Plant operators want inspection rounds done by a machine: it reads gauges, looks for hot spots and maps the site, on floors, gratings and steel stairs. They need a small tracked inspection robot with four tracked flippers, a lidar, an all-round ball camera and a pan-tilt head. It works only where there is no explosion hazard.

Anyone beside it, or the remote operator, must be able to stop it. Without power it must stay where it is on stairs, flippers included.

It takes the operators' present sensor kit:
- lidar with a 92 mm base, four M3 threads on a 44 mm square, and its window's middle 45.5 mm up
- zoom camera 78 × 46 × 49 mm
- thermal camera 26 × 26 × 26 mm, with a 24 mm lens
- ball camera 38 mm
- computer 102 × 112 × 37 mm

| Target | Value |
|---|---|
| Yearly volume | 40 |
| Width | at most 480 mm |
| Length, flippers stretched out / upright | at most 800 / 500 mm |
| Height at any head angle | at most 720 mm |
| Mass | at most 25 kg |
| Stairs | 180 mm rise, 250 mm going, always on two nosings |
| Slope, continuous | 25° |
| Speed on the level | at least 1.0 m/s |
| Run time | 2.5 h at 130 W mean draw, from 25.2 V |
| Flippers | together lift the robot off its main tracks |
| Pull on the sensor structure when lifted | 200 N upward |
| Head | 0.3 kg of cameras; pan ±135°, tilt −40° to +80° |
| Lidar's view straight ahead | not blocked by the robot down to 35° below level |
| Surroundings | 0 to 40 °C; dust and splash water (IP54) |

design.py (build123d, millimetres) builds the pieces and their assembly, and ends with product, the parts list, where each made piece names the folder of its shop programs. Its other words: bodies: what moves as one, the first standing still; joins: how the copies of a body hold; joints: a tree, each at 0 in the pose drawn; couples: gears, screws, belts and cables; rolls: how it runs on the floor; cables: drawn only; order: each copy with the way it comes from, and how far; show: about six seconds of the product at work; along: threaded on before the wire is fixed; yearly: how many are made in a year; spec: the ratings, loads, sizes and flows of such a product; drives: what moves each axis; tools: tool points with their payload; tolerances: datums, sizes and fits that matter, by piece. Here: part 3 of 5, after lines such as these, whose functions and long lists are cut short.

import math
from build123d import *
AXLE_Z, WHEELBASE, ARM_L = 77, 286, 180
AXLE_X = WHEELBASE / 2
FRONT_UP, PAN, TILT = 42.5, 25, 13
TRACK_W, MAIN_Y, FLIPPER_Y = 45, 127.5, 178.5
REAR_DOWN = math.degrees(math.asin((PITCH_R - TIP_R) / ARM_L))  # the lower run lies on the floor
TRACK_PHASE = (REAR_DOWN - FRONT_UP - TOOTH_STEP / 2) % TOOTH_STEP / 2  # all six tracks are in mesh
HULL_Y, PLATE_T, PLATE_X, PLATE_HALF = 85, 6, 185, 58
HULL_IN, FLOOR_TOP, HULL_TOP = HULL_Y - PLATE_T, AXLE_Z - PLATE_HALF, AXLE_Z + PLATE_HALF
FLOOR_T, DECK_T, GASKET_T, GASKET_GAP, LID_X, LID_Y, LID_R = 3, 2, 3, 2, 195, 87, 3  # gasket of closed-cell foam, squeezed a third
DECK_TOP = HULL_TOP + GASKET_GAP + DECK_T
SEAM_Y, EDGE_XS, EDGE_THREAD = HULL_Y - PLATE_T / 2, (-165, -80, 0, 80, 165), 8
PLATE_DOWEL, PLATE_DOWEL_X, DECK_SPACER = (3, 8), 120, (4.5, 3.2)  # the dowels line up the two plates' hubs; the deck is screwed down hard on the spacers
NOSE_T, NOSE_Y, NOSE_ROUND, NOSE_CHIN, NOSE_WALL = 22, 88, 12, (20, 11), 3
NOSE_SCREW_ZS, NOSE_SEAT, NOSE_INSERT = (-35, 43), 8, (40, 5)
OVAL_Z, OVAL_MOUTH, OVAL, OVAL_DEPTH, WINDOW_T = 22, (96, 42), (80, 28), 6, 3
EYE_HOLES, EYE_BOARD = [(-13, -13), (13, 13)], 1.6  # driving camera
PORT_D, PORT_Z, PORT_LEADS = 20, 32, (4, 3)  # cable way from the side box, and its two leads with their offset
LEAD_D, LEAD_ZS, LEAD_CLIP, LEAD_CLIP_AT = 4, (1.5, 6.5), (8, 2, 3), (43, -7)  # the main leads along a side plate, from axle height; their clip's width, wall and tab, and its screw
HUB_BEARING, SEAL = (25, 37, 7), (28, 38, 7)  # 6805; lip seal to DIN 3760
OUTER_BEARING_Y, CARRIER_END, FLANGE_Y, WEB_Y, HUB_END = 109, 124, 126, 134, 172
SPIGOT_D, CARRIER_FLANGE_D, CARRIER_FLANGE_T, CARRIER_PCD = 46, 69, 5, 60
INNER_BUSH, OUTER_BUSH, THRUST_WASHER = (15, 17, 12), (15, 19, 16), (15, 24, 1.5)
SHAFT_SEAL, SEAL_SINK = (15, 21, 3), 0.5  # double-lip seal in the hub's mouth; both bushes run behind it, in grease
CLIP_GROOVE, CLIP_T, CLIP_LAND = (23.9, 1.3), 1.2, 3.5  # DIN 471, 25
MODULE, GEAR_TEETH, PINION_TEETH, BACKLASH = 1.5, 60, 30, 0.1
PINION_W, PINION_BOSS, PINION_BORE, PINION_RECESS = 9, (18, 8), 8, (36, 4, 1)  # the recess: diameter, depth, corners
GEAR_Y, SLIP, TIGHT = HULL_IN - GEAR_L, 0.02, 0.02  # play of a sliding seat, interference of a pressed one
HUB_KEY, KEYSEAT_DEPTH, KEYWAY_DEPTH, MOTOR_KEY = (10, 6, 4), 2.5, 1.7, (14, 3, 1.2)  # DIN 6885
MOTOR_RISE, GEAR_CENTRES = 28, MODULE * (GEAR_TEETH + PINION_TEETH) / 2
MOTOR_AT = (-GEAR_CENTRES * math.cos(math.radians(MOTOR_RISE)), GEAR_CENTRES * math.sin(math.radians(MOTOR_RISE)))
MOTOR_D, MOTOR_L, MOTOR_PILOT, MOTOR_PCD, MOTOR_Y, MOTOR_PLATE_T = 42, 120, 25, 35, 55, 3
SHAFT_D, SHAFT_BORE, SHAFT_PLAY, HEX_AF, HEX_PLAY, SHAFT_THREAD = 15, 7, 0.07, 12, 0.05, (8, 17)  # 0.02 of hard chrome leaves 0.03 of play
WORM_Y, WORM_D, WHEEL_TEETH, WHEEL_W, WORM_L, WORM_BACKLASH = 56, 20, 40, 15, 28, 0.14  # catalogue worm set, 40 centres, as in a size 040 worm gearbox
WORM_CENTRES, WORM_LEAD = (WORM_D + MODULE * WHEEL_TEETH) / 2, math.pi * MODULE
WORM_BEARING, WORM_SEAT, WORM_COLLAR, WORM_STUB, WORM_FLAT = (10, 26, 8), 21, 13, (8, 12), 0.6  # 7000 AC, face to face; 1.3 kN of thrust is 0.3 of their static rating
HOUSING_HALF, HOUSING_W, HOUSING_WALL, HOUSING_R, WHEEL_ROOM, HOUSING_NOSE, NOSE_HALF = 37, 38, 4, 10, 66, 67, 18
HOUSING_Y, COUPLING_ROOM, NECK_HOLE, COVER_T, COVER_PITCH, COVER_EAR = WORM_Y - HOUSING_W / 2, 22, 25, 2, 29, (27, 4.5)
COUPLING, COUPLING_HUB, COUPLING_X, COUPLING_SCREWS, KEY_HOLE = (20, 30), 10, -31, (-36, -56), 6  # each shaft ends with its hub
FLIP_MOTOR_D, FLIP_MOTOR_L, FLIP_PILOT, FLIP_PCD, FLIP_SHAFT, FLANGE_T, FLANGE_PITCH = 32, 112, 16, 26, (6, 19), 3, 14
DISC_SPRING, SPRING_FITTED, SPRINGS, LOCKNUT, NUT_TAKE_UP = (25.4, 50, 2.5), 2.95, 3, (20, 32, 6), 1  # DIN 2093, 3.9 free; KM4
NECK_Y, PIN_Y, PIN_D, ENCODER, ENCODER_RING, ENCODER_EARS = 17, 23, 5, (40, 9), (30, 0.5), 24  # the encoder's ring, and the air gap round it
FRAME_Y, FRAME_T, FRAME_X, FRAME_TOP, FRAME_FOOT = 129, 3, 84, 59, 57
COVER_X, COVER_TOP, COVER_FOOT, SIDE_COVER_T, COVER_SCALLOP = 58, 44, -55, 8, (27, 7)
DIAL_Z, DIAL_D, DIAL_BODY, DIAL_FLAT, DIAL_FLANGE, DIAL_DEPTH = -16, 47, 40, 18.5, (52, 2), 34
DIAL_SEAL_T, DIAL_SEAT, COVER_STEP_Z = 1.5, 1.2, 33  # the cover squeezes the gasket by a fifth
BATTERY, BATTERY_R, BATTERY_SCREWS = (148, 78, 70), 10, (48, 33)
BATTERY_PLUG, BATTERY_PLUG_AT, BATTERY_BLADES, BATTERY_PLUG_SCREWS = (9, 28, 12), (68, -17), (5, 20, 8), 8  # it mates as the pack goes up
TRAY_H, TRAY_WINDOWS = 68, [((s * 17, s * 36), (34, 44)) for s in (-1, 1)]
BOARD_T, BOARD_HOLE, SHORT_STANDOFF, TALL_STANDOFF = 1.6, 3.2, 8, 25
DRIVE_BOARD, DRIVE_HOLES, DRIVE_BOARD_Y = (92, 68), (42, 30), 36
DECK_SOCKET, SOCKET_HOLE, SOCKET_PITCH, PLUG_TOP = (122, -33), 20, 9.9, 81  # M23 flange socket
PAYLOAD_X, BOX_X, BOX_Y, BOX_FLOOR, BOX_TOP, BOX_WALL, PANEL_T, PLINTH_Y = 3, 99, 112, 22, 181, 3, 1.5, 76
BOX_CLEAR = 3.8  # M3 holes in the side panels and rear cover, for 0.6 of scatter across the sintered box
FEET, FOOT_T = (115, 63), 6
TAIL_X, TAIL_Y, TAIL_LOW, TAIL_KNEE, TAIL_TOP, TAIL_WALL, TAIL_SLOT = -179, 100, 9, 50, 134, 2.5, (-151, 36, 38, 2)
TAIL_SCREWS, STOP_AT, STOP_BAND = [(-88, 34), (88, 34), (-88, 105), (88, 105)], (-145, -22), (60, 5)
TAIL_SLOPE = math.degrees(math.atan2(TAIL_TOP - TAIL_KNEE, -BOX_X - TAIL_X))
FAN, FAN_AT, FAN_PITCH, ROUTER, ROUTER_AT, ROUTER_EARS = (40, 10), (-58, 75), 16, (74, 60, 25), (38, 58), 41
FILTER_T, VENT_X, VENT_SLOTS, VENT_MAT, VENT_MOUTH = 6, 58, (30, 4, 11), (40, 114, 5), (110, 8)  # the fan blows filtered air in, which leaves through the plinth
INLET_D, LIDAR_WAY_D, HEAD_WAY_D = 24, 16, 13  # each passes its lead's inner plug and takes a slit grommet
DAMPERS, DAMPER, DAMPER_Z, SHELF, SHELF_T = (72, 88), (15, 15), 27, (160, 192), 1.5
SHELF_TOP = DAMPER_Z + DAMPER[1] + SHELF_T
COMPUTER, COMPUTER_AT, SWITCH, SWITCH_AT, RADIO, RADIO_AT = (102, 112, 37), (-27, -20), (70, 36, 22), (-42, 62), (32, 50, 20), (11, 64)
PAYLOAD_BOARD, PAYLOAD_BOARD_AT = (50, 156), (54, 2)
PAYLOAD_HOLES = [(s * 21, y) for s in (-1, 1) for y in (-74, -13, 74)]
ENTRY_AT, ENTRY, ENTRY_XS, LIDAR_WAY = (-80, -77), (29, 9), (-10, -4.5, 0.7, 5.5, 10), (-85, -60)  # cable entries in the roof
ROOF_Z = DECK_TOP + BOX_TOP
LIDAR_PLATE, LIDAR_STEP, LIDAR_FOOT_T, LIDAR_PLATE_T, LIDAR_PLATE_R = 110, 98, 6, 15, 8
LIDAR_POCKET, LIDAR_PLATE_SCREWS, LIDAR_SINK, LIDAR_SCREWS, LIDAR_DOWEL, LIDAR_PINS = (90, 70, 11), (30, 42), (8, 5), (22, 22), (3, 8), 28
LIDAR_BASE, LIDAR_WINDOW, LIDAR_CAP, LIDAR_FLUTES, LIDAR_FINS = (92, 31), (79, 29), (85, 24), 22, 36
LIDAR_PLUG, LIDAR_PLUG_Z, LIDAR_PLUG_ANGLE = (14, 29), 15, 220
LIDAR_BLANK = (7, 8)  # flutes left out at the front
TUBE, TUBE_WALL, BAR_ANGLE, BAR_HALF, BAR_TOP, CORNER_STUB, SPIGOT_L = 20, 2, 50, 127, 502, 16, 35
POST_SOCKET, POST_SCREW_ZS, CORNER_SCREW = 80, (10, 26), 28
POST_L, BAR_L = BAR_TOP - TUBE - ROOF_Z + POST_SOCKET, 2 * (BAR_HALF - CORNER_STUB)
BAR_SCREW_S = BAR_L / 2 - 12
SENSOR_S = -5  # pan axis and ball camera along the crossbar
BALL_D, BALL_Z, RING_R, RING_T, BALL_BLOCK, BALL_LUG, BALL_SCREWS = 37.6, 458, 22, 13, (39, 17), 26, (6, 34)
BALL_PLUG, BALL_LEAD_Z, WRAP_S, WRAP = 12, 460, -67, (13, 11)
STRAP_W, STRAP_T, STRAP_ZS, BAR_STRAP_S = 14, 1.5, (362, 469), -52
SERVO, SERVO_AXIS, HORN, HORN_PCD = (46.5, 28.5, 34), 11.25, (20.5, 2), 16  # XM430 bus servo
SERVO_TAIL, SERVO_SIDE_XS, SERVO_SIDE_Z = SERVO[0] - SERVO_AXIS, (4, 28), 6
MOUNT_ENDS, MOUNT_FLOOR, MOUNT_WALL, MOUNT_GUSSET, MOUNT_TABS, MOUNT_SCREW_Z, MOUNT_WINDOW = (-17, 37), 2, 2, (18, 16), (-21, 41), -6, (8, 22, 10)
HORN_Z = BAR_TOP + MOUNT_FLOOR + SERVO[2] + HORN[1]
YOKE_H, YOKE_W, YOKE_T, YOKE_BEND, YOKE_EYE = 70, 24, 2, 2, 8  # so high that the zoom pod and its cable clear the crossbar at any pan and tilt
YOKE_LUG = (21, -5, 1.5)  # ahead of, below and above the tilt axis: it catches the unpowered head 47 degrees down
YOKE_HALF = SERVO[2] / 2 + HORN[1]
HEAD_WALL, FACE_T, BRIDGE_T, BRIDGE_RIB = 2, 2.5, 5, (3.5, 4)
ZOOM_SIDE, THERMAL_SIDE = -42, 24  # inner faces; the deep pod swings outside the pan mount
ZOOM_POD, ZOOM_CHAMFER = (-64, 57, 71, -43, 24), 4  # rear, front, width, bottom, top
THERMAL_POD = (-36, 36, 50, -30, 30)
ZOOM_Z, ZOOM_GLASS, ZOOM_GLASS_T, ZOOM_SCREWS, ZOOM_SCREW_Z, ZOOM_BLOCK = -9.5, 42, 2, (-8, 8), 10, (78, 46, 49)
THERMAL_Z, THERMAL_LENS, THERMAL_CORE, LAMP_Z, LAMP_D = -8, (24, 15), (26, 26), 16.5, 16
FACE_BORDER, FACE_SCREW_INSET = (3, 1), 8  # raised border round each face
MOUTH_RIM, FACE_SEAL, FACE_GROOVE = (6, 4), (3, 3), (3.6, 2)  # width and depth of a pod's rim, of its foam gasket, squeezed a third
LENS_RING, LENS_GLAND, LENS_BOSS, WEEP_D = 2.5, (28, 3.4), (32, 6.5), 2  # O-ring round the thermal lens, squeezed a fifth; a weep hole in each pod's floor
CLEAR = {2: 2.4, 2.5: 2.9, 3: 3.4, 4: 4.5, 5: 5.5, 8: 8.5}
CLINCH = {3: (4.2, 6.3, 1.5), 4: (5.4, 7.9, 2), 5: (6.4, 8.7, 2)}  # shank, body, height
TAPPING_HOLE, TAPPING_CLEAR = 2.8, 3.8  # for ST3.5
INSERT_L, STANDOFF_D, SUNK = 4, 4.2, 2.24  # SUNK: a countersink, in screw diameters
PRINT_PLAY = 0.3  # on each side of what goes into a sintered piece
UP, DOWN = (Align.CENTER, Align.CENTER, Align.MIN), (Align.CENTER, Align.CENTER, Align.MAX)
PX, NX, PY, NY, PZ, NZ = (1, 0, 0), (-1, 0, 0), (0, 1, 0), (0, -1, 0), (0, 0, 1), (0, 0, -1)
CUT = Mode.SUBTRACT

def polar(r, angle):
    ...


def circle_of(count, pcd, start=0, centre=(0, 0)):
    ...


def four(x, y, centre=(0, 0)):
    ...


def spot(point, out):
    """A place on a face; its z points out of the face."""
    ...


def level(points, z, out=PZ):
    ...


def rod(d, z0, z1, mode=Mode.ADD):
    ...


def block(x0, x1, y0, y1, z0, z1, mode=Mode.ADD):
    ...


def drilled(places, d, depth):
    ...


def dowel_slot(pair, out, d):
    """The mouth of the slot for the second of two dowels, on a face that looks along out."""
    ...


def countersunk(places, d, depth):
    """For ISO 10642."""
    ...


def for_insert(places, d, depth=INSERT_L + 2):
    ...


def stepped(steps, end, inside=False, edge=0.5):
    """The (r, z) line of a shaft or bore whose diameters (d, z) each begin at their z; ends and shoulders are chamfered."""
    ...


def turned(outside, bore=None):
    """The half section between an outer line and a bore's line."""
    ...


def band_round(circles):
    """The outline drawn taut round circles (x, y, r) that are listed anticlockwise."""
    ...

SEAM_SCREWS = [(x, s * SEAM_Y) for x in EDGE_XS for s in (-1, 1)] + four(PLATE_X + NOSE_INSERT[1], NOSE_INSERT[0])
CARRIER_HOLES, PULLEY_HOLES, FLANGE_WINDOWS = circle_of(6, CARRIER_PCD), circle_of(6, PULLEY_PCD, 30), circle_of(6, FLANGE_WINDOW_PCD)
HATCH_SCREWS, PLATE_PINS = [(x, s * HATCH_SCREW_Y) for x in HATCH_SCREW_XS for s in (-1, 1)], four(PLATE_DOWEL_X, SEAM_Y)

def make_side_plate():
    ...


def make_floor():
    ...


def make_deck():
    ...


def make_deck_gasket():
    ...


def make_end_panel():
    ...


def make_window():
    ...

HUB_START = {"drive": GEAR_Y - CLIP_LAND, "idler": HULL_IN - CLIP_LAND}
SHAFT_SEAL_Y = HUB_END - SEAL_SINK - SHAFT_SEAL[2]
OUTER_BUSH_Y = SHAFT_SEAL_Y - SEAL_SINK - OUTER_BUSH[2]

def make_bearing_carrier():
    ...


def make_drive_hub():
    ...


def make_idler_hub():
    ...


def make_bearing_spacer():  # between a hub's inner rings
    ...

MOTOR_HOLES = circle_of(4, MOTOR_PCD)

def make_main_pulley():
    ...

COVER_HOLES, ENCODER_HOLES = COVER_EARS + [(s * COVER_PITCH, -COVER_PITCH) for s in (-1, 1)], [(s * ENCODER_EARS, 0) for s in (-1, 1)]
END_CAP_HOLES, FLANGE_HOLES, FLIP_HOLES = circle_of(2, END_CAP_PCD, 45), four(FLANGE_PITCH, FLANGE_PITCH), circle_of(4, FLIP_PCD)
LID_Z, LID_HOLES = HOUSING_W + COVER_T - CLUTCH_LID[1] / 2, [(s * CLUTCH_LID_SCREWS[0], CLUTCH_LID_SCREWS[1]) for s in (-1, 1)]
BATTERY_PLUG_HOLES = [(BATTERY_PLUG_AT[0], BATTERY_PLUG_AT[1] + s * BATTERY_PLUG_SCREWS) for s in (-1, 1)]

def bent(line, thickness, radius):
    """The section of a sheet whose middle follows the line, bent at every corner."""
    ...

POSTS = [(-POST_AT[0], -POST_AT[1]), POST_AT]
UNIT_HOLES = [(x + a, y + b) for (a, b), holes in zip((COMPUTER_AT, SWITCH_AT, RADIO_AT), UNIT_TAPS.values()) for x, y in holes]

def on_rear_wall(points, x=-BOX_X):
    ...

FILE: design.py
STOP_PLACE = Location((STOP_AT[0], STOP_AT[1], TAIL_KNEE + (STOP_AT[0] - TAIL_X) * math.tan(math.radians(TAIL_SLOPE))), (0, -TAIL_SLOPE, 0))


def make_rear_cover():
    w, drop = TAIL_WALL, TAIL_WALL / math.cos(math.radians(TAIL_SLOPE))
    knee = TAIL_KNEE - drop + w * math.tan(math.radians(TAIL_SLOPE))
    shape = [(-BOX_X, TAIL_LOW), (-BOX_X, TAIL_TOP), (TAIL_X, TAIL_KNEE), (TAIL_X, TAIL_LOW)]
    with BuildPart() as cover:
        with BuildSketch(Plane.XZ):
            Polygon(*shape, align=None)
        whole = extrude(amount=TAIL_Y, both=True)
        with BuildSketch(Plane.XZ):
            Polygon((-BOX_X, TAIL_LOW + w), (-BOX_X, TAIL_TOP - drop), (TAIL_X + w, knee), (TAIL_X + w, TAIL_LOW + w), align=None)
        extrude(amount=TAIL_Y - w, both=True, mode=CUT)
        with Locations(*on_rear_wall(TAIL_SCREWS)):  # screw tubes
            Cylinder(5.5, -BOX_X - TAIL_X, align=UP)
        with Locations(STOP_PLACE):  # thick band that takes a blow on the stop button
            Box(2 * TAIL_TOP, *STOP_BAND, align=DOWN)
        add(whole, mode=Mode.INTERSECT)
        block(TAIL_X, -BOX_X, -PLINTH_Y, PLINTH_Y, 2.5, TAIL_LOW)  # skirt; water drains under it
        block(TAIL_X + w, -BOX_X, w - PLINTH_Y, PLINTH_Y - w, 2.5, TAIL_LOW + w, CUT)
        drilled(on_rear_wall(TAIL_SCREWS, TAIL_X), 7, -BOX_X - TAIL_X - 4)
        drilled(on_rear_wall(TAIL_SCREWS, -BOX_X - 4), BOX_CLEAR, 4)
        drilled([STOP_PLACE], 22 + 2 * PRINT_PLAY, STOP_BAND[1] + 1)
        x, z, length, width = TAIL_SLOT
        with BuildSketch(Plane.XZ):
            with Locations((x, z + 6)):
                SlotOverall(length, width)
        extrude(amount=TAIL_Y, both=True, mode=CUT)
        with BuildSketch(Plane.YZ.offset(TAIL_X)):  # air inlets
            with Locations((0, 28)):
                with GridLocations(10, 0, 13, 1):
                    SlotOverall(24, 4, rotation=90)
        extrude(amount=w, mode=CUT)
    return cover.part


def make_shelf():
    with BuildPart() as shelf:
        with BuildSketch():
            RectangleRounded(*SHELF, 5)
            for points, d in ((four(*DAMPERS), CLEAR[4]), (UNIT_HOLES, CLEAR[3]), ([(x + PAYLOAD_BOARD_AT[0], y + PAYLOAD_BOARD_AT[1]) for x, y in PAYLOAD_HOLES], STANDOFF_D)):
                with Locations(*points):
                    Circle(d / 2, mode=CUT)
            with Locations(COMPUTER_AT):
                RectangleRounded(60, 70, 8, mode=CUT)
        extrude(amount=SHELF_T)
    return shelf.part


# ================================================================ lidar plate and portal
LIDAR_DOWELS = [(s * LIDAR_PINS, 0) for s in (-1, 1)]
LIDAR_PIN_HOLES = [(x, y, LIDAR_PLATE_T) for x, y in LIDAR_DOWELS]


def make_lidar_plate():
    with BuildPart() as plate:
        for size, height in ((LIDAR_PLATE, LIDAR_FOOT_T), (LIDAR_STEP, LIDAR_PLATE_T)):
            with BuildSketch():
                RectangleRounded(size, size, LIDAR_PLATE_R)
            extrude(amount=height)
        with BuildSketch():
            RectangleRounded(*LIDAR_POCKET[:2], LIDAR_PLATE_R)
        extrude(amount=LIDAR_POCKET[2], mode=CUT)
        drilled(level(four(*LIDAR_PLATE_SCREWS), LIDAR_PLATE_T), CLEAR[4], LIDAR_PLATE_T)
        drilled(level(four(*LIDAR_PLATE_SCREWS), LIDAR_PLATE_T), *LIDAR_SINK)
        drilled(level(four(*LIDAR_SCREWS), LIDAR_PLATE_T), CLEAR[3], LIDAR_PLATE_T)
        drilled([spot(LIDAR_PIN_HOLES[0], PZ)], LIDAR_DOWEL[0], LIDAR_PLATE_T)
        extrude(dowel_slot(LIDAR_PIN_HOLES, PZ, LIDAR_DOWEL[0]), -LIDAR_PLATE_T, mode=CUT)
    return plate.part


def square_tube(plane, length):
    with BuildSketch(plane, mode=Mode.PRIVATE) as section:
        RectangleRounded(TUBE, TUBE, 1)
        Rectangle(TUBE - 2 * TUBE_WALL, TUBE - 2 * TUBE_WALL, mode=CUT)
    extrude(section.sketch, length)


POST_HOLES = [((0, s * TUBE / 2, z), (0, s, 0), TAPPING_HOLE) for s in (-1, 1) for z in POST_SCREW_ZS] + [((-TUBE / 2, 0, POST_L - CORNER_SCREW), NX, TAPPING_CLEAR)]
BAR_HOLES = ([((SENSOR_S + x, s * TUBE / 2, TUBE / 2 + MOUNT_SCREW_Z), (0, s, 0), CLEAR[3]) for s in (-1, 1) for x in MOUNT_TABS]
             + [((SENSOR_S + x * BALL_SCREWS[0], s * TUBE / 2, BALL_Z + BALL_SCREWS[1] - BAR_TOP + TUBE / 2), (0, s, 0), CLEAR[3]) for s in (-1, 1) for x in (-1, 1)]
             + [((s * BAR_SCREW_S, TUBE / 2, 0), PY, TAPPING_CLEAR) for s in (-1, 1)])


def make_post():
    with BuildPart() as post:
        square_tube(Plane.XY, POST_L)
        for point, out, d in POST_HOLES:
            drilled([spot(point, out)], d, TUBE_WALL)
    return post.part


def make_crossbar():
    with BuildPart() as bar:
        square_tube(Plane.YZ.offset(-BAR_L / 2), BAR_L)
        for point, out, d in BAR_HOLES:
            drilled([spot(point, out)], d, TUBE_WALL)
    return bar.part


def make_portal_corner():
    plug, bar = TUBE - 2 * TUBE_WALL - 2 * PRINT_PLAY, Rot(0, 0, BAR_ANGLE)
    with BuildPart() as corner:
        with BuildSketch():
            RectangleRounded(TUBE, TUBE, 1)
            with Locations(bar):
                Rectangle(CORNER_STUB, TUBE, align=(Align.MIN, Align.CENTER))
        extrude(amount=TUBE)
        for place, length in ((Location((0, 0, 0), (180, 0, 0)), SPIGOT_L), (bar * Location((CORNER_STUB, 0, TUBE / 2), (0, 90, 0)), SPIGOT_L - 12)):  # spigots
            with BuildSketch(place):
                RectangleRounded(plug, plug, 1)
            extrude(amount=length)
            chamfer(corner.faces().sort_by(Axis(place))[-1].edges(), 0.8)
        drilled([spot((-TUBE / 2, 0, -CORNER_SCREW), NX), bar * spot((BAR_HALF - BAR_SCREW_S, TUBE / 2, TUBE / 2), PY)], TAPPING_HOLE, TUBE)
    return corner.part


def make_front_camera_holder():
    bar_low, (pitch, high) = BAR_TOP - TUBE - BALL_Z, BALL_SCREWS
    with BuildPart() as half:
        rod(2 * RING_R, 0, RING_T)
        chamfer(half.edges().sort_by(Axis.Z)[-1], 3)
        block(-BALL_BLOCK[0], 0, -BALL_BLOCK[1], BALL_BLOCK[1], 0, 10)  # housing of the plug
        block(-14, 14, 12, bar_low - 0.1, 0, RING_T - 1)
        block(-14, 14, bar_low - 6, high + 9, TUBE / 2, RING_T)  # tab on the crossbar
        block(-5, 5, -BALL_LUG - 4.5, -RING_R + 2, 0, 5)
        block(-7, 7, -BALL_LUG - 4.5, -BALL_LUG + 1, 0, 5)
        Sphere(BALL_D / 2 + 0.1, rotation=(90, 0, -90), mode=CUT)
        block(-BALL_BLOCK[0], 0, -6.2, 6.2, 0, 4.2, CUT)
        drilled(level([(s * pitch, high) for s in (-1, 1)], RING_T) + level([(0, -BALL_LUG)], 5), CLEAR[3], 5)
    return half.part


def make_rear_camera_holder():
    with BuildPart() as half:
        add(make_front_camera_holder())
        mirror(about=Plane.YZ, mode=Mode.REPLACE)
    return half.part


# ================================================================ pan and tilt
SERVO_SIDE_HOLES = [(x, s * SERVO_SIDE_Z) for x in SERVO_SIDE_XS for s in (-1, 1)]
HORN_HOLES = circle_of(4, HORN_PCD, 45)


def make_pan_mount():
    half, mid, (reach, rise), (x0, x1) = SERVO[1] / 2, MOUNT_FLOOR + SERVO[2] / 2, MOUNT_GUSSET, MOUNT_ENDS
    with BuildPart() as mount:
        block(x0, x1, -half - MOUNT_WALL, half + MOUNT_WALL, 0, MOUNT_FLOOR + SERVO[2] - 1)
        with BuildSketch(Plane.XZ):
            Polygon((x0 - reach, 0), (x1 + reach, 0), (x1 + reach, 1), (x1, rise), (x0, rise), (x0 - reach, 1), align=None)
        extrude(amount=TUBE / 2 + 2.5, both=True)
        for x in MOUNT_TABS:
            for s in (-1, 1):
                block(x - 5, x + 5, s * (TUBE / 2 + PRINT_PLAY * (s > 0)), s * (TUBE / 2 + 2.5), MOUNT_SCREW_Z - 5, 0)
                drilled([spot((x, s * (TUBE / 2 + 2.5), MOUNT_SCREW_Z), (0, s, 0))], CLEAR[3], 2.5)
        block(-SERVO_AXIS - PRINT_PLAY, SERVO_TAIL + PRINT_PLAY, -half, half + PRINT_PLAY, MOUNT_FLOOR, MOUNT_FLOOR + SERVO[2], CUT)
        drilled([spot((x, -half - MOUNT_WALL, mid + z), NY) for x, z in SERVO_SIDE_HOLES], CLEAR[2.5], 2 * (half + MOUNT_WALL))
        block(*MOUNT_WINDOW[:2], -half - MOUNT_WALL, half + MOUNT_WALL, MOUNT_FLOOR, MOUNT_FLOOR + MOUNT_WINDOW[2], CUT)  # windows for the bus plugs
    return mount.part


def make_tilt_yoke():
    leg = YOKE_HALF + YOKE_T / 2
    with BuildPart() as yoke:
        section = bent([(-leg, YOKE_H + YOKE_W / 2), (-leg, YOKE_T / 2), (leg, YOKE_T / 2), (leg, YOKE_H + YOKE_W / 2)], YOKE_T, YOKE_BEND)
        extrude(Plane.YZ * section, YOKE_LUG[0], both=True)
        with BuildSketch(Plane.XZ):
            with Locations((0, YOKE_H)):
                Circle(YOKE_W / 2)
                Rectangle(YOKE_W, YOKE_H, align=(Align.CENTER, Align.MAX))
            with Locations((0, YOKE_H + YOKE_LUG[1])):
                Rectangle(YOKE_LUG[0], YOKE_LUG[2] - YOKE_LUG[1], align=Align.MIN)
        extrude(amount=2 * leg, both=True, mode=Mode.INTERSECT)
        for points, d in ((HORN_HOLES, CLEAR[2]), ([(0, 0)], YOKE_EYE)):
            drilled(level(points, YOKE_T), d, YOKE_T)
            drilled([spot((x, -2 * leg, YOKE_H + z), NY) for x, z in points], d, 4 * leg)
    return yoke.part


def pod_section(pod, inset=0.0):
    """A pod's outline across the head, about the pod's middle; the zoom pod's outer lower edge is chamfered."""
    half, low, top = pod[2] / 2 - inset, pod[3] + inset, pod[4] - inset
    corner = ZOOM_CHAMFER - 0.6 * inset if pod is ZOOM_POD else 1
    with BuildSketch(mode=Mode.PRIVATE) as section:
        Polygon((corner - half, low), (half, low), (half, top), (-half, top), (-half, low + corner), align=None)
        fillet(section.vertices().group_by(Axis.Y)[-1], 1.5)
    return section.sketch


def pod_ring(pod, width, middle=MOUTH_RIM[0] / 2):
    """A band round a pod's mouth, its middle so far inside the outline."""
    with BuildSketch(mode=Mode.PRIVATE) as ring:
        add(pod_section(pod, middle - width / 2))
        add(pod_section(pod, middle + width / 2), mode=CUT)
    return ring.sketch


ZOOM_Y, THERMAL_Y = ZOOM_SIDE - ZOOM_POD[2] / 2, THERMAL_SIDE + THERMAL_POD[2] / 2
ZOOM_SEAT = ZOOM_Y - ZOOM_BLOCK[1] / 2
ZOOM_FACE_SCREWS, THERMAL_FACE_SCREWS = (four(w / 2 - FACE_SCREW_INSET, (top - low) / 2 - FACE_SCREW_INSET, (0, (top + low) / 2)) for _, _, w, low, top in (ZOOM_POD, THERMAL_POD))
PODS = [(ZOOM_POD, ZOOM_Y, ZOOM_FACE_SCREWS), (THERMAL_POD, THERMAL_Y, THERMAL_FACE_SCREWS)]

HEAD_CABLES = [(ZOOM_POD[0], ZOOM_Y, ZOOM_Z), (THERMAL_POD[0], THERMAL_Y, THERMAL_Z)]
BRIDGE_TOP, BRIDGE_SCREWS = SERVO[1] / 2 + BRIDGE_T, [(-x, y) for x, y in SERVO_SIDE_HOLES]
THERMAL_SCREWS = [(THERMAL_POD[1] - FACE_T - 8 - k * 12, THERMAL_Y) for k in (0, 1)]


def make_head_shell():
    with BuildPart() as shell:
        block(-SERVO_TAIL, SERVO_AXIS, ZOOM_SIDE - 1, THERMAL_SIDE + 1, SERVO[1] / 2, BRIDGE_TOP)  # ribbed bridge over the tilt servo
        for x in (-SERVO_TAIL, SERVO_AXIS - BRIDGE_RIB[0]):
            block(x, x + BRIDGE_RIB[0], ZOOM_SIDE - 1, THERMAL_SIDE + 1, BRIDGE_TOP, BRIDGE_TOP + BRIDGE_RIB[1])
        for pod, y, screws in PODS:
            across = lambda x: Plane((x, y, 0), x_dir=PY, z_dir=PX)
            mouth = pod[1] - FACE_T
            extrude(across(pod[0]) * pod_section(pod), mouth - pod[0])
            extrude(across(pod[0] + HEAD_WALL) * pod_section(pod, HEAD_WALL), mouth - pod[0], mode=CUT)
            for a, z in screws:
                block(mouth - 9, mouth, y + a - math.copysign(3.5, a), y + math.copysign(pod[2] / 2 - 1.5, a), z - math.copysign(3.5, z), pod[4] - 1.5 if z > 0 else pod[3] + 1.5)
            extrude(across(mouth) * pod_ring(pod, MOUTH_RIM[0]), MOUTH_RIM[1], dir=NX)
            extrude(across(mouth) * pod_ring(pod, FACE_GROOVE[0]), FACE_GROOVE[1], dir=NX, mode=CUT)
            for_insert([spot((mouth, y + a, z), PX) for a, z in screws], 3, 7)
            drilled(level([(pod[0] + HEAD_WALL + WEEP_D, y)], pod[3], NZ), WEEP_D, HEAD_WALL)
        outer = ZOOM_SIDE - ZOOM_POD[2]
        for z0, z1 in ((ZOOM_SCREW_Z - 4.5, ZOOM_SCREW_Z + 4.5), (ZOOM_Z - 18, ZOOM_Z - 15)):  # seats of the zoom block
            block(ZOOM_SCREWS[0] - 6, ZOOM_SCREWS[1] + 6, outer + 1, ZOOM_SEAT, z0, z1)
        drilled([spot((x, outer, ZOOM_SCREW_Z), NY) for x in ZOOM_SCREWS], 5.2, ZOOM_SEAT - 3 - outer)
        drilled([spot((x, outer, ZOOM_SCREW_Z), NY) for x in ZOOM_SCREWS], CLEAR[2.5], ZOOM_SEAT - outer)
        seat = THERMAL_Z - THERMAL_CORE[0] / 2
        block(THERMAL_SCREWS[1][0] - 5, THERMAL_SCREWS[0][0] + 5, THERMAL_Y - 6, THERMAL_Y + 6, THERMAL_POD[3] + 1, seat)  # seat of the thermal core
        drilled(level(THERMAL_SCREWS, THERMAL_POD[3], NZ), 5.2, seat - 6 - THERMAL_POD[3])
        drilled(level(THERMAL_SCREWS, seat), CLEAR[2.5], 10)
        drilled(level(BRIDGE_SCREWS, BRIDGE_TOP), CLEAR[2.5], BRIDGE_T)
        drilled([spot(point, NX) for point in HEAD_CABLES], HEAD_WAY_D, HEAD_WALL)
    return shell.part


def face_plate(pod, screws):
    """A pod's face, with its border and screw holes."""
    width, rise = FACE_BORDER
    extrude(pod_section(pod), FACE_T, dir=PZ)
    extrude(Plane.XY.offset(FACE_T) * pod_ring(pod, width, width / 2), rise, dir=PZ)
    countersunk(level(screws, FACE_T), 3, FACE_T)


def make_zoom_face():
    with BuildPart() as face:
        face_plate(ZOOM_POD, ZOOM_FACE_SCREWS)
        with Locations((0, ZOOM_Z)):
            rod(ZOOM_GLASS + 6, FACE_T, FACE_T + 1.5)
            rod(ZOOM_GLASS + 2 * PRINT_PLAY, FACE_T - 1, FACE_T + 1.5, CUT)
            rod(ZOOM_GLASS - 4, 0, FACE_T, CUT)
    return face.part


def make_zoom_gasket():
    with BuildPart() as gasket:
        extrude(pod_ring(ZOOM_POD, FACE_SEAL[0]), FACE_SEAL[1], dir=PZ)
    return gasket.part


def make_thermal_gasket():
    with BuildPart() as gasket:
        extrude(pod_ring(THERMAL_POD, FACE_SEAL[0]), FACE_SEAL[1], dir=PZ)
    return gasket.part


def make_zoom_window():
    with BuildPart() as window:
        rod(ZOOM_GLASS, 0, ZOOM_GLASS_T)
    return window.part


def make_thermal_face():
    with BuildPart() as face:
        face_plate(THERMAL_POD, THERMAL_FACE_SCREWS)
        with Locations((0, THERMAL_Z)):
            rod(LENS_BOSS[0], 0, LENS_BOSS[1])
            rod(THERMAL_LENS[0] + 2 * PRINT_PLAY, 0, LENS_BOSS[1], CUT)
            rod(LENS_GLAND[0], (LENS_BOSS[1] - LENS_GLAND[1]) / 2, (LENS_BOSS[1] + LENS_GLAND[1]) / 2, CUT)
        drilled(level([(0, LAMP_Z)], FACE_T), LAMP_D - 2 + 2 * PRINT_PLAY, FACE_T)
    return face.part


# ================================================================ bought parts, drawn simply
HEADS = {"ISO4762": {2: (3.8, 2), 2.5: (4.5, 2.5), 3: (5.5, 3), 4: (7, 4)}, "ISO7380": {2.5: (4.7, 1.4), 3: (5.7, 1.65), 4: (7.6, 2.2), 5: (9.5, 2.75), 8: (14, 4.4)},
         "ISO10642": {3: (6.72, 1.86), 4: (8.96, 2.48)}, "TAPPING": {2.2: (4.2, 1.8), 3.5: (6.6, 2.9)}, "ISO4026": {3: (3, 0)}}


def screw(name):
    kind, size = name.split()
    d, length = map(float, size.lstrip("M").split("x"))
    head, high = HEADS[kind][d]
    rim = {"ISO4762": [(d / 2, 0), (head / 2, 0), (head / 2, 0.9 * high), (0.45 * head, high)], "ISO10642": [(d / 2, -high), (head / 2, 0)], "ISO4026": [(d / 2, 0)]}
    line = rim.get(kind, [(d / 2, 0), (head / 2, 0), (head / 2, 0.15 * high), (0.43 * head, 0.5 * high), (0.22 * head + 0.3, high)])
    with BuildPart() as part:
        revolve(turned([(0.38 * d, -length), (d / 2, 0.12 * d - length), *line]), Axis.Z)
        with BuildSketch(Plane.XY.offset(line[-1][1])):
            RegularPolygon((0.8 if kind == "ISO4762" else 0.5 if kind == "ISO4026" else 0.6) * d / 2, 6, major_radius=False)
        extrude(amount=-0.45 * d, mode=CUT)
    return part.part


def sleeve(*rings, bore=0):
    """Diameters (d, z0, z1) about one bore."""
    with BuildPart() as part:
        for d, z0, z1 in rings:
            rod(d, z0, z1)
        if bore:
            Hole(bore / 2)
    return part.part


def bearing_ring(size, outer):
    bore, outside, width = size
    race = bore + 0.32 * (outside - bore)
    with BuildPart() as ring:
        lines = (stepped([(outside, 0)], width, edge=0.3), [(race / 2 + 0.05, 0), (race / 2 + 0.05, width)]) if outer else ([(race / 2, 0), (race / 2, width)], stepped([(bore, 0)], width, True, 0.3))
        revolve(turned(*lines), Axis.Z)
    return ring.part


def make_nut():
    d, flats, hexagon, high = 3, 5.5, 2.4, 4
    with BuildPart() as nut:
        with BuildSketch():
            RegularPolygon(flats / 2, 6, major_radius=False)
            Circle(d / 2, mode=CUT)
        extrude(amount=hexagon)
        add(sleeve((flats - 0.5, hexagon, high), bore=d))
    return nut.part


def clinch_nut(d):
    shank, body, high = CLINCH[d]
    return sleeve((shank, -0.9, 0), (body, 0, high), bore=d)


def make_lip_seal():
    (shaft, bore, width), r = SEAL, SEAL[0] / 2
    with BuildPart() as seal:
        with BuildSketch(Plane.XZ):
            Polygon((bore / 2 - 0.4, 0), (bore / 2, 0.5), (bore / 2, width), (r + 0.6, width), (r - 0.2, 2), (r + 0.8, 1), (r + 1.8, 2), (r + 1.8, width - 1.5), (bore / 2 - 1.3, width - 1.5), (bore / 2 - 1.3, 0), align=None)
        revolve(axis=Axis.Z)
    return seal.part


def make_shaft_seal():
    (shaft, bore, width), r = SHAFT_SEAL, SHAFT_SEAL[0] / 2
    with BuildPart() as seal:
        with BuildSketch(Plane.XZ):
            Polygon((bore / 2 - 0.3, 0), (bore / 2, 0.4), (bore / 2, width), (r + 0.5, width), (r - 0.2, width - 0.4), (r + 0.6, width / 2), (r - 0.2, 0.5), (r + 0.5, 0),
                    (r + 1.4, width - 1), (bore / 2 - 1, width - 1), (bore / 2 - 1, 0), align=None)
        revolve(axis=Axis.Z)
    return seal.part


def make_lens_ring():
    with BuildPart() as ring:
        Torus((THERMAL_LENS[0] + LENS_GLAND[0]) / 4, LENS_RING / 2)
    return ring.part


def make_lead_clip():
    """On its screw's hole, z out of the side plate."""
    (width, wall, tab), (low, high) = LEAD_CLIP, (z - LEAD_CLIP_AT[1] for z in LEAD_ZS)
    with BuildPart() as clip:
        block(-width / 2, width / 2, -width / 2, low, 0, tab)
        for d, mode in ((LEAD_D + 2 * wall, Mode.ADD), (LEAD_D, CUT)):
            with BuildSketch(Plane.YZ):
                with Locations(((low + high) / 2, wall + LEAD_D / 2)):
                    SlotCenterToCenter(high - low, d)
            extrude(amount=width / 2, both=True, mode=mode)
        drilled(level([(0, 0)], tab), CLEAR[3], tab)
    return clip.part


def make_circlip():
    with BuildPart() as clip:
        rod(CLIP_GROOVE[0] + 6, 0, CLIP_T)
        block(-CLIP_GROOVE[0] / 2 - 4.4, 0, -5, 5, 0, CLIP_T)
        rod(CLIP_GROOVE[0], 0, CLIP_T, CUT)
        block(-CLIP_GROOVE[0], 0, -0.8, 0.8, 0, CLIP_T, CUT)
        drilled(level([(-CLIP_GROOVE[0] / 2 - 2.2, s * 2.8) for s in (-1, 1)], CLIP_T), 2, CLIP_T)
    return clip.part


def make_hub_key():
    with BuildPart() as key:
        with BuildSketch():
            SlotOverall(*HUB_KEY[:2])
        extrude(amount=HUB_KEY[2])
    return key.part


def gearmotor(d, length, pilot, holes, thread, waists):
    with BuildPart() as case:
        rod(d, -length, 0)
        for z0, z1, less in waists:  # joints between gear, motor, brake and encoder
            rod(d, -z1, -z0, CUT)
            rod(d - less, -z1, -z0)
        rod(pilot, 0, 2)
        drilled(level([(0, 0)], 2), 10.1, 14)
        drilled(level(holes, 0), thread, 8)
    return case.part


def make_track_motor():
    return gearmotor(MOTOR_D, MOTOR_L, MOTOR_PILOT, MOTOR_HOLES, 4, [(38, 39, 2), (90, 109, 3), (109, MOTOR_L, 6)])


def make_flipper_motor():
    return gearmotor(FLIP_MOTOR_D, FLIP_MOTOR_L, FLIP_PILOT, FLIP_HOLES, 3, [(36, 37, 2), (90, 91, 6), (91, FLIP_MOTOR_L, 4)])


MOTOR_SHAFT_L = GEAR_Y + PINION_W - MOTOR_Y


def make_track_motor_shaft():
    with BuildPart() as shaft:
        rod(10, -12, 2)
        rod(PINION_BORE, 2, MOTOR_SHAFT_L)
        block(0, PINION_BORE / 2 + MOTOR_KEY[2], -MOTOR_KEY[1] / 2, MOTOR_KEY[1] / 2, MOTOR_SHAFT_L - 1 - MOTOR_KEY[0], MOTOR_SHAFT_L - 1)
    return shaft.part


def make_flipper_motor_shaft():
    d, length = FLIP_SHAFT
    with BuildPart() as shaft:
        rod(10, -12, 2)
        rod(d, 2, length)
        block(-d, d, d / 2 - 0.5, d, 6, length, CUT)
    return shaft.part


def make_coupling():
    d, length = COUPLING
    with BuildPart() as coupling:
        rod(d, -length, 0)
        rod(WORM_STUB[0], -COUPLING_HUB - 1, 0, CUT)
        rod(FLIP_SHAFT[0], -length, COUPLING_HUB + 1 - length, CUT)
        drilled([spot((0, d / 2, x - COUPLING_X), PY) for x in COUPLING_SCREWS], 3, d / 2)
    return coupling.part


def make_disc_spring():
    bore, outside, t = DISC_SPRING
    with BuildPart() as spring:
        revolve(turned([(outside / 2 - 1, 0), (outside / 2, 0), (outside / 2, t), (bore / 2 + 1, SPRING_FITTED)], [(bore / 2, SPRING_FITTED - t), (bore / 2, SPRING_FITTED)]), Axis.Z)
    return spring.part


def make_locknut():
    with BuildPart() as nut:
        rod(LOCKNUT[1], 0, LOCKNUT[2])
        Hole(LOCKNUT[0] / 2)
        with PolarLocations(LOCKNUT[1] / 2, 4):
            Box(4, 4, LOCKNUT[2], align=UP, mode=CUT)
    return nut.part


def make_encoder():
    with BuildPart() as case:
        rod(ENCODER[0], 0, ENCODER[1])
        with BuildSketch():
            SlotCenterToCenter(2 * ENCODER_EARS, 8)
        extrude(amount=3)
        Hole(ENCODER_RING[0] / 2 + ENCODER_RING[1])
        drilled(level(ENCODER_HOLES, 3), CLEAR[3], 3)
    return case.part


def unit(size, holes=(), ears=0, thread=3, ports=(), corner=3):
    """A cased unit on z = 0, with tapped holes under it or two ears across y, and sockets on top."""
    with BuildPart() as case:
        with BuildSketch():
            RectangleRounded(*size[:2], corner)
        extrude(amount=size[2])
        if holes:
            drilled(level(holes, 0, NZ), thread, 6)
        for x, y in ports:
            block(x - 5, x + 5, y - 6, y + 6, size[2] - 2, size[2], CUT)
        if ears:
            with BuildSketch():
                SlotCenterToCenter(2 * ears, 10, rotation=90)
            extrude(amount=4)
            drilled(level([(0, s * ears) for s in (-1, 1)], 4), thread, 4)
    return case.part


def make_battery():
    (x, y), (width, length, high) = BATTERY_PLUG_AT, BATTERY_PLUG
    seat = TRAY_H + FLOOR_T - high
    with BuildPart() as pack:
        add(unit(BATTERY, four(*BATTERY_SCREWS), thread=4, corner=BATTERY_R))
        block(x - width / 2 - 0.5, BATTERY[0] / 2, -BATTERY[1] / 2, y + length / 2 + 1, seat, BATTERY[2], CUT)
        with Locations((x, y, seat)):
            Box(BATTERY_BLADES[0] + 0.6, BATTERY_BLADES[1] + 0.6, BATTERY_BLADES[2] + 0.5, align=DOWN, mode=CUT)
    return pack.part


def make_battery_plug():
    with BuildPart() as plug:
        Box(*BATTERY_PLUG, align=DOWN)
        with Locations((0, 0, -BATTERY_PLUG[2])):
            Box(*BATTERY_BLADES, align=DOWN)
        chamfer(plug.edges().group_by(Axis.Z)[0], 2)
        drilled(level(own(BATTERY_PLUG_HOLES, BATTERY_PLUG_AT), 0), 3, 6)
    return plug.part


def own(points, centre):
    return [(x - centre[0], y - centre[1]) for x, y in points]


def make_driving_camera():
    with BuildPart() as camera:
        block(-16, 16, -16, 16, 0, EYE_BOARD)
        block(-8, 8, -8, 8, EYE_BOARD, 6)
        rod(14, 6, NOSE_T - OVAL_DEPTH - WINDOW_T - 1)
        drilled(level(EYE_HOLES, EYE_BOARD), 2.4, EYE_BOARD)
    return camera.part


def dial_body(socket):
    with BuildPart() as body:
        rod(DIAL_BODY, -DIAL_DEPTH, 0)
        Box(2 * DIAL_FLAT, DIAL_BODY, DIAL_DEPTH, align=DOWN, mode=Mode.INTERSECT)
        rod(DIAL_FLANGE[0], 0, DIAL_FLANGE[1])
        if socket:
            rod(28, DIAL_FLANGE[1], SIDE_COVER_T - DIAL_SEAT - 1)
            block(-3, 3, -20, 20, DIAL_FLANGE[1], SIDE_COVER_T - DIAL_SEAT)
        else:
            drilled(level([(0, 0)], DIAL_FLANGE[1]), 10.1, 14)
            rod(14.2, DIAL_FLANGE[1] - 14.1, DIAL_FLANGE[1] - 10.9, CUT)
    return body.part


def make_isolator_knob():
    with BuildPart() as knob:
        rod(10, DIAL_FLANGE[1] - 14, DIAL_FLANGE[1] + 0.1)
        rod(14, DIAL_FLANGE[1] - 14, DIAL_FLANGE[1] - 11)
        rod(DIAL_D - 3, DIAL_FLANGE[1] + 0.1, DIAL_FLANGE[1] + 1.5)
        with BuildSketch(Plane.XY.offset(DIAL_FLANGE[1] + 1.5)):
            SlotOverall(DIAL_D - 4, 7, rotation=90)
        extrude(amount=SIDE_COVER_T - DIAL_SEAT - 1)
    return knob.part


def make_deck_socket():
    with BuildPart() as socket:
        with BuildSketch():
            RectangleRounded(26, 26, 3)
        extrude(amount=3)
        rod(SOCKET_HOLE - 0.3, -8, 0)
        rod(19, 3, 20)
        drilled(level(four(SOCKET_PITCH, SOCKET_PITCH), 3), 3.2, 3)
    return socket.part


def make_payload_plug():
    with BuildPart() as plug:
        rod(27, 8, 30)
        rod(23, 30, PLUG_TOP - 26)
        revolve(turned([(11.5, PLUG_TOP - 26), (14.5, PLUG_TOP - 23), (14.5, PLUG_TOP - 5), (9, PLUG_TOP)]), Axis.Z)
        with Locations((0, 0, PLUG_TOP - 26)):  # ribs of the gland nut
            with PolarLocations(15, 18):
                Cylinder(1.3, 26, align=UP, mode=CUT)
        rod(19, 8, 20, CUT)
    return plug.part


def make_fan():
    with BuildPart() as fan:
        with BuildSketch():
            RectangleRounded(FAN[0], FAN[0], 3)
            Circle(FAN[0] / 2 - 1.5, mode=CUT)
            with PolarLocations(0, 4):
                Rectangle(FAN[0] - 2, 2)
            Circle(9)
            with Locations(*four(FAN_PITCH, FAN_PITCH)):
                Circle(CLEAR[3] / 2, mode=CUT)
        extrude(amount=FAN[1])
    return fan.part


def make_fan_filter():
    with BuildPart() as guard:
        with BuildSketch():
            RectangleRounded(FAN[0], FAN[0], 3)
            with GridLocations(7, 7, 5, 3):
                Rectangle(6, 6, mode=CUT)
            with GridLocations(7, 28, 3, 2):
                Rectangle(6, 6, mode=CUT)
            with Locations(*four(FAN_PITCH, FAN_PITCH)):
                Circle(CLEAR[3] / 2, mode=CUT)
        extrude(amount=FILTER_T)
    return guard.part


def make_damper():
    with BuildPart() as damper:
        rod(DAMPER[0], 0, DAMPER[1])
        drilled(level([(0, 0)], DAMPER[1]) + level([(0, 0)], 0, NZ), 4, 6)
    return damper.part


POST_CABLES = [(-11.7, 11.7, 4.5), (-7, 12.5, 4.5), (-2.5, 12, 3.5), (1.5, 12, 3.5), (5.5, 12, 3)]  # x and y from the rear post's middle, d: zoom, thermal, ball camera twice, servos
BAR_LANE, BAR_LANES = TUBE / 2 + 2.6, {0: 5.5, 1: 0.5, 4: -4}  # behind the crossbar, and above its middle


def make_cable_entry():
    with BuildPart() as entry:
        for lip, z, high in ((3, 0, 1.5), (0, -BOX_WALL, BOX_WALL), (2, -BOX_WALL - 1.5, 1.5)):
            with BuildSketch(Plane.XY.offset(z)):
                SlotOverall(ENTRY[0] + lip, ENTRY[1] + lip)
            extrude(amount=high)
        for x, (_, _, d) in zip(ENTRY_XS, POST_CABLES):
            drilled(level([(x, 0)], 1.5), d + 0.1, BOX_WALL + 3)
    return entry.part


def grommet(hole, wall, *ways):
    """With a way (x, y, d) for each lead."""
    with BuildPart() as part:
        add(sleeve((hole + 3, 0, 1.5), (hole, -wall, 0), (hole + 2, -wall - 1.5, -wall)))
        for x, y, d in ways:
            drilled(level([(x, y)], 1.5), d, wall + 3)
    return part.part


def make_stop_body():
    with BuildPart() as body:
        rod(29, 0, 9)
        rod(22, -32, 0)
        drilled(level([(0, 0)], 9), 14.1, 16)
    return body.part


def make_stop_button():
    with BuildPart() as button:
        revolve(turned([(7, -3), (7, 14), (20, 14), (20, 20), (16, 24), (8, 26)]), Axis.Z)
    return button.part


def make_lidar_base():
    r, high = LIDAR_BASE[0] / 2, LIDAR_BASE[1]
    with BuildPart() as base:
        with BuildSketch(Plane.XZ):
            with BuildLine():
                Polyline((LIDAR_WINDOW[0] / 2 + 0.5, high), (36, high), (36, 20), (0, 20), (0, 0), (r, 0), (r, 12))
                TangentArc((r, 12), (LIDAR_WINDOW[0] / 2 + 0.5, high), tangent=(0, 1))
            make_face()
        revolve(axis=Axis.Z)
        with Locations(*[p for k, p in enumerate(circle_of(LIDAR_FLUTES, 2 * r + 1.2, LIDAR_PLUG_ANGLE)) if k not in LIDAR_BLANK]):
            Cylinder(6.3, high, align=UP, mode=CUT)
        with Locations(Rot(0, 0, LIDAR_PLUG_ANGLE) * spot((r, 0, LIDAR_PLUG_Z), PX)):
            Cylinder(9, 8, align=DOWN)
            Cylinder(5, 6, align=DOWN, mode=CUT)
        drilled(level([(0, 0)], 20), 10.1, 10)
        drilled(level(four(*LIDAR_SCREWS) + LIDAR_DOWELS, 0, NZ), 3, 6)
    return base.part


def make_lidar_cap():
    r, high = LIDAR_CAP[0] / 2, LIDAR_CAP[1]
    with BuildPart() as cap:
        rod(LIDAR_WINDOW[0] + 1, 0, 3)
        rod(2 * r - 3, 3, 12)
        with PolarLocations(r - 11, LIDAR_FINS, 7):
            with Locations((0, 0, 3)):
                Box(22, 1.6, high - 3, align=UP)
    return cap.part


def make_lidar_plug():
    """Coupling nut, ring and tapered boot."""
    r, length = LIDAR_PLUG[0] / 2, LIDAR_PLUG[1]
    with BuildPart() as plug:
        revolve(turned([(5, -6), (5, 0), (r, 0), (r, 14), (r - 1, 14), (r - 1, 16), (r - 0.5, 16), (r - 0.5, length - 4), (4, length)]), Axis.Z)
        with PolarLocations(r + 0.3, 12):
            Cylinder(0.9, 10, align=UP, mode=CUT)
    return plug.part


def make_lidar_rotor():
    with BuildPart() as rotor:
        rod(10, -10, 0.5)
        rod(66, 0.5, 6)
        block(-26, 8, -18, 18, 6, 36)
        with Locations(*[spot((8, s * 10, 24), PX) for s in (-1, 1)]):
            Cylinder(9, 18, align=UP)
    return rotor.part


def make_ball_camera():
    with BuildPart() as camera:
        Sphere(BALL_D / 2, rotation=(90, 0, -90))
        for s in (-1, 1):
            with BuildSketch(Plane.XZ):
                with BuildLine():
                    Polyline(*[(r, s * z) for r, z in [(0, 21.5), (0, 10), (12, 10), (12, 17), (10, 18.5), (7.5, 18.5), (7, 19.5)]])
                    ThreePointArc((7, s * 19.5), (3.7, s * 21), (0, s * 21.5))
                make_face()
            revolve(axis=Axis.Z)
        block(-BALL_BLOCK[0] - 1, -15, -6, 6, -4, 4)
        block(-BALL_BLOCK[0] - BALL_PLUG, -15, -1.5, 5.5, -4, 4)
    return camera.part


def servo_case(idler):
    with BuildPart() as case:
        block(-SERVO_AXIS, SERVO_TAIL, -SERVO[1] / 2, SERVO[1] / 2, -SERVO[2] / 2, SERVO[2] / 2)
        chamfer(case.edges().filter_by(Axis.Z), 1.5)
        drilled(level([(0, 0)], SERVO[2] / 2), 8.1, SERVO[2] if idler else 12)
        drilled([spot(*hole) for hole in SERVO_TAPS], 2.5, 4)
    return case.part


SERVO_TAPS = [((x, s * SERVO[1] / 2, z), (0, s, 0)) for s in (-1, 1) for x, z in SERVO_SIDE_HOLES]


def servo_horn(idler):
    face = SERVO[2] / 2
    with BuildPart() as horn:
        rod(8, -face - 0.1 if idler else face - 12, face + 0.1)
        for s in (1, -1) if idler else (1,):
            rod(HORN[0], *sorted((s * (face + 0.1), s * (face + HORN[1]))))
            drilled(level(HORN_HOLES, s * (face + HORN[1]), (0, 0, s)), 2, HORN[1])
    return horn.part


def make_zoom_camera():
    length, width, high = ZOOM_BLOCK
    front = ZOOM_POD[1] - FACE_T - 1
    with BuildPart() as camera:
        block(front - length, front - 10, -width / 2, width / 2, ZOOM_Z - high / 2, ZOOM_Z + high / 2)
        with Locations(spot((front, 0, ZOOM_Z), PX)):
            Cylinder(ZOOM_GLASS / 2 - 1, 10, align=DOWN)
        drilled([spot((x, -width / 2, ZOOM_SCREW_Z), NY) for x in ZOOM_SCREWS], 2.5, 5)
    return camera.part


def make_thermal_camera():
    (size, length), front = THERMAL_CORE, THERMAL_POD[1] - FACE_T - 1
    with BuildPart() as camera:
        block(front - length, front, -size / 2, size / 2, -size / 2, size / 2)
        with Locations(spot((front, 0, 0), PX)):
            Cylinder(THERMAL_LENS[0] / 2, THERMAL_LENS[1] + FACE_T, align=UP)
        chamfer(camera.faces().sort_by(Axis.X)[-1].edges(), 1)
        drilled([spot((front + THERMAL_LENS[1] + FACE_T, 0, 0), PX)], THERMAL_LENS[0] - 5, 2)
        drilled(level([(x, 0) for x, _ in THERMAL_SCREWS], -size / 2, NZ), 2.5, 5)
    return camera.part


def strap(circles):
    with BuildPart() as band:
        with BuildSketch():
            add(band_round([(x, y, r + STRAP_T) for x, y, r in circles]))
            add(band_round(circles), mode=CUT)
        extrude(amount=STRAP_W / 2, both=True)
    return band.part


def make_post_strap():
    c = TUBE / 2 - 1
    return strap([(-c, -c, 1), (c, -c, 1), (c, c, 1)] + [(x, y, d / 2 + 0.3) for x, y, d in (POST_CABLES[4], POST_CABLES[1], POST_CABLES[0])])


def make_bar_strap():
    c = TUBE / 2 - 1
    return strap([(-c, -c, 1), (c, -c, 1), *[(BAR_LANE, BAR_LANES[k], POST_CABLES[k][2] / 2 + 0.3) for k in (4, 0)], (c, c, 1), (-c, c, 1)])


# ================================================================ places
ENDS = [Location(), Rot(0, 0, 180)]  # the rear end of the hull is the front end turned half round
CORNERS = [(1, 1), (-1, -1), (1, -1), (-1, 1)]  # ahead, left; the first two have the track motors, the others the worms
ARM_ANGLE, WHEEL_ANGLE = {1: FRONT_UP, -1: 180 + REAR_DOWN}, {1: FRONT_UP + TRACK_PHASE, -1: REAR_DOWN - TRACK_PHASE}


def frame(origin, x, z):
    return Location(Plane(origin=origin, x_dir=x, z_dir=z))


def axle(corner, angle, at=(AXLE_X, 0)):
    """On an axle in the middle plane: z points out of the hull, x up from ahead by the angle."""
    c, s = polar(1, angle)
    return frame((corner[0] * at[0], 0, AXLE_Z + at[1]), (c, 0, s), (0, corner[1], 0))


def at(frames, z=0.0, points=((0, 0),), flip=False):
    """The points at height z in each frame."""
    return [f * Location((x, y, z), (180 * flip, 0, 0)) for f in (frames if isinstance(frames, list) else [frames]) for x, y in points]


def within(frames, places):
    return [f * p for f in (frames if isinstance(frames, list) else [frames]) for p in places]


def pinion_angle(ahead):
    line = 90 + ahead * (90 - MOTOR_RISE)
    return line + 180 + 180 / PINION_TEETH - (WHEEL_ANGLE[ahead] - line) * GEAR_TEETH / PINION_TEETH


AXLES, WHEELS, ARMS = ([axle(c, angle[c[0]]) for c in CORNERS] for angle in ({1: 0, -1: 180}, WHEEL_ANGLE, ARM_ANGLE))
TIPS = at(ARMS, FLIPPER_Y, [(ARM_L, 0)])
TIP_YOKES = within(TIPS, [frame((0, 0, 0), PX, NY)])
MAIN_TRACKS = [frame((-AXLE_X, s * MAIN_Y, AXLE_Z), PX, NY) for s in (1, -1)]
FLIPPER_TRACKS = [Pos(0, left * FLIPPER_Y, 0) * axle((ahead, -ahead), ARM_ANGLE[ahead]) for ahead, left in CORNERS]
PLATES = within(ENDS, [frame((0, HULL_Y, AXLE_Z), PX, NY)])
SIDES = within(ENDS, [frame((0, 0, AXLE_Z), NX, PY)])
NOSES = within(ENDS, [frame((PLATE_X, 0, AXLE_Z), PY, PX)])
LEAD_CLIPS = [frame((LEAD_CLIP_AT[0], s * HULL_IN, AXLE_Z + LEAD_CLIP_AT[1]), (s, 0, 0), (0, -s, 0)) for s in (1, -1)]
MOTOR_X = AXLE_X + MOTOR_AT[0]
MOTORS = at([axle(c, 0, (MOTOR_X, MOTOR_AT[1])) for c in CORNERS[:2]], MOTOR_Y)
PINIONS = [axle(c, pinion_angle(c[0]), (MOTOR_X, MOTOR_AT[1])) for c in CORNERS[:2]]
HOUSINGS, SHAFTS = AXLES[2:], ARMS[2:]
WORMS = within(HOUSINGS, [frame((0, -WORM_CENTRES, WORM_Y), NY, PX)])
CLUTCH_LIDS = within(HOUSINGS, [frame((0, HOUSING_HALF, HOUSING_Y + LID_Z), PX, PY)])
FLIP_Z, FRAME_FACE, TRAY_Z = -HOUSING_NOSE - FLANGE_T, FRAME_Y + FRAME_T, FLOOR_TOP + TRAY_H
GROUND, BOX = Location(), Pos(PAYLOAD_X, 0, DECK_TOP)
DIALS = at(SIDES, FRAME_FACE + DIAL_SEAT, [(0, DIAL_Z)])
DRIVE_BOARDS = within(ENDS, [Pos(0, -DRIVE_BOARD_Y, TRAY_Z + SHORT_STANDOFF)])
POWER_PLACE, PAYLOAD_PLACE = Pos(0, 0, TRAY_Z + TALL_STANDOFF), BOX * Pos(*PAYLOAD_BOARD_AT, SHELF_TOP - SHELF_T + SHORT_STANDOFF)
PANELS = within(BOX, within(ENDS, [frame((0, -BOX_Y, (BOX_FLOOR + BOX_TOP) / 2), PX, NY)]))
REAR_WALL, STOP = BOX * frame((-BOX_X, 0, 0), NY, NX), BOX * STOP_PLACE
LIDAR = Pos(0, 0, ROOF_Z + LIDAR_PLATE_T)
POST_FEET = at(BOX, BOX_TOP - POST_SOCKET, POSTS)
BAR = Location((PAYLOAD_X, 0, 0), BAR_ANGLE)
SENSORS = BAR * Pos(SENSOR_S, 0, 0)
BALL, PAN_SERVO = SENSORS * frame((0, 0, BALL_Z), PX, NY), SENSORS * Pos(0, 0, BAR_TOP + MOUNT_FLOOR + SERVO[2] / 2)
YOKE = Location((SENSORS.position.X, SENSORS.position.Y, HORN_Z), PAN)
TILT_HORN, HEAD = YOKE * frame((0, 0, YOKE_H), PZ, PY), YOKE * Location((0, 0, YOKE_H), (0, -TILT, 0))
FACES = [HEAD * frame((pod[1] - FACE_T, y, 0), PY, PX) for pod, y, _ in PODS]
mirrored = lambda points: [(-x, y) for x, y in points]

if __name__ == "__main__":
    # pieces that several lines use
    button_m3x6, button_m3x8, button_m3x10, button_m4x8, button_m4x10 = (screw("ISO7380 " + size) for size in ("M3x6", "M3x8", "M3x10", "M4x8", "M4x10"))
    insert_m3, standoff = sleeve((4, -INSERT_L, 0), bore=3), sleeve((STANDOFF_D, 0, SHORT_STANDOFF), bore=3)

    def copies(places, piece):
        return [place * piece for place in places]

    assembly = Compound(children=[
        Pos(0, 0, FLOOR_TOP - FLOOR_T) * make_floor(),  # Floor-1
        *copies(PLATES, make_side_plate()),  # Side plate
        *copies(at(GROUND, FLOOR_TOP - FLOOR_T, SEAM_SCREWS, True), button_m3x10),  # Floor screw
        *copies(at(GROUND, FLOOR_TOP - FLOOR_T, PLATE_PINS), sleeve((PLATE_DOWEL[0], 0, PLATE_DOWEL[1]))),  # Plate dowel
        Pos(0, 0, HULL_TOP) * make_deck_gasket(),  # Deck gasket-1
        *copies(at(GROUND, HULL_TOP, SEAM_SCREWS), sleeve((DECK_SPACER[0], 0, GASKET_GAP), bore=DECK_SPACER[1])),  # Deck spacer

        Pos(0, 0, DECK_TOP - DECK_T) * make_deck(),  # Deck-1
        *copies(at(GROUND, DECK_TOP, SEAM_SCREWS), button_m3x10),  # Deck screw
        *copies(at(BOX, -DECK_T, four(*FEET), True), clinch_nut(5)),  # Deck nut
        *copies(NOSES, make_end_panel()),  # End panel
        *copies(within(NOSES, [spot((x, y, NOSE_INSERT[1]), (0, y, 0)) for x, y in four(NOSE_INSERT[0], PLATE_HALF)]), insert_m3),  # End panel insert
        *copies(at(NOSES, NOSE_SEAT, [(s * SEAM_Y, y) for s in (-1, 1) for y in NOSE_SCREW_ZS]), screw("ISO4762 M3x16")),  # End panel screw
        *copies(at(NOSES, NOSE_T - OVAL_DEPTH - WINDOW_T, [(0, OVAL_Z)]), make_window()),  # Window
        *copies(at(NOSES, 0, [(0, OVAL_Z)]), make_driving_camera()),  # Driving camera
        *copies(at(NOSES, 0, [(x, OVAL_Z + y) for x, y in EYE_HOLES], True), screw("TAPPING 2.2x6.5")),  # Driving camera screw
        *copies(at(PLATES, PLATE_T, [(0, PORT_Z)]), grommet(PORT_D, PLATE_T, *[(s * PORT_LEADS[1], 0, PORT_LEADS[0]) for s in (-1, 1)])),  # Side grommet
        # wheels
        *copies(at(AXLES, HULL_IN), make_bearing_carrier()),  # Bearing carrier
        *copies(at(AXLES, HULL_Y + CARRIER_FLANGE_T, CARRIER_HOLES), screw("ISO4762 M4x10")),  # Carrier screw
        *copies(within(AXLES, [Pos(0, 0, HULL_IN), Pos(0, 0, OUTER_BEARING_Y)]), bearing_ring(HUB_BEARING, True)),  # Hub bearing outer ring
        *copies(within(AXLES, [Pos(0, 0, HULL_IN), Pos(0, 0, OUTER_BEARING_Y)]), bearing_ring(HUB_BEARING, False)),  # Hub bearing inner ring
        *copies(at(AXLES, HULL_IN + HUB_BEARING[2]), make_bearing_spacer()),  # Bearing spacer
        *copies(at(AXLES, CARRIER_END - SEAL[2]), make_lip_seal()),  # Lip seal
        *copies(at(WHEELS[:2], HUB_START["drive"]), make_drive_hub()),  # Drive hub
        *copies(at(WHEELS[2:], HUB_START["idler"]), make_idler_hub()),  # Idler hub
        *copies(at(WHEELS[:2], HUB_START["drive"]) + at(WHEELS[2:], HUB_START["idler"]), sleeve((INNER_BUSH[1], 0, INNER_BUSH[2]), bore=SHAFT_D)),  # Inner bush
        *copies(at(WHEELS, OUTER_BUSH_Y), sleeve((OUTER_BUSH[1], 0, OUTER_BUSH[2]), bore=SHAFT_D)),  # Outer bush
        *copies(at(WHEELS, SHAFT_SEAL_Y), make_shaft_seal()),  # Shaft seal
        *copies(at(WHEELS[:2], GEAR_Y - CLIP_T) + at(WHEELS[2:], HULL_IN - CLIP_T), make_circlip()),  # Circlip
        *copies(at(WHEELS, WEB_Y), make_main_pulley()),  # Main pulley
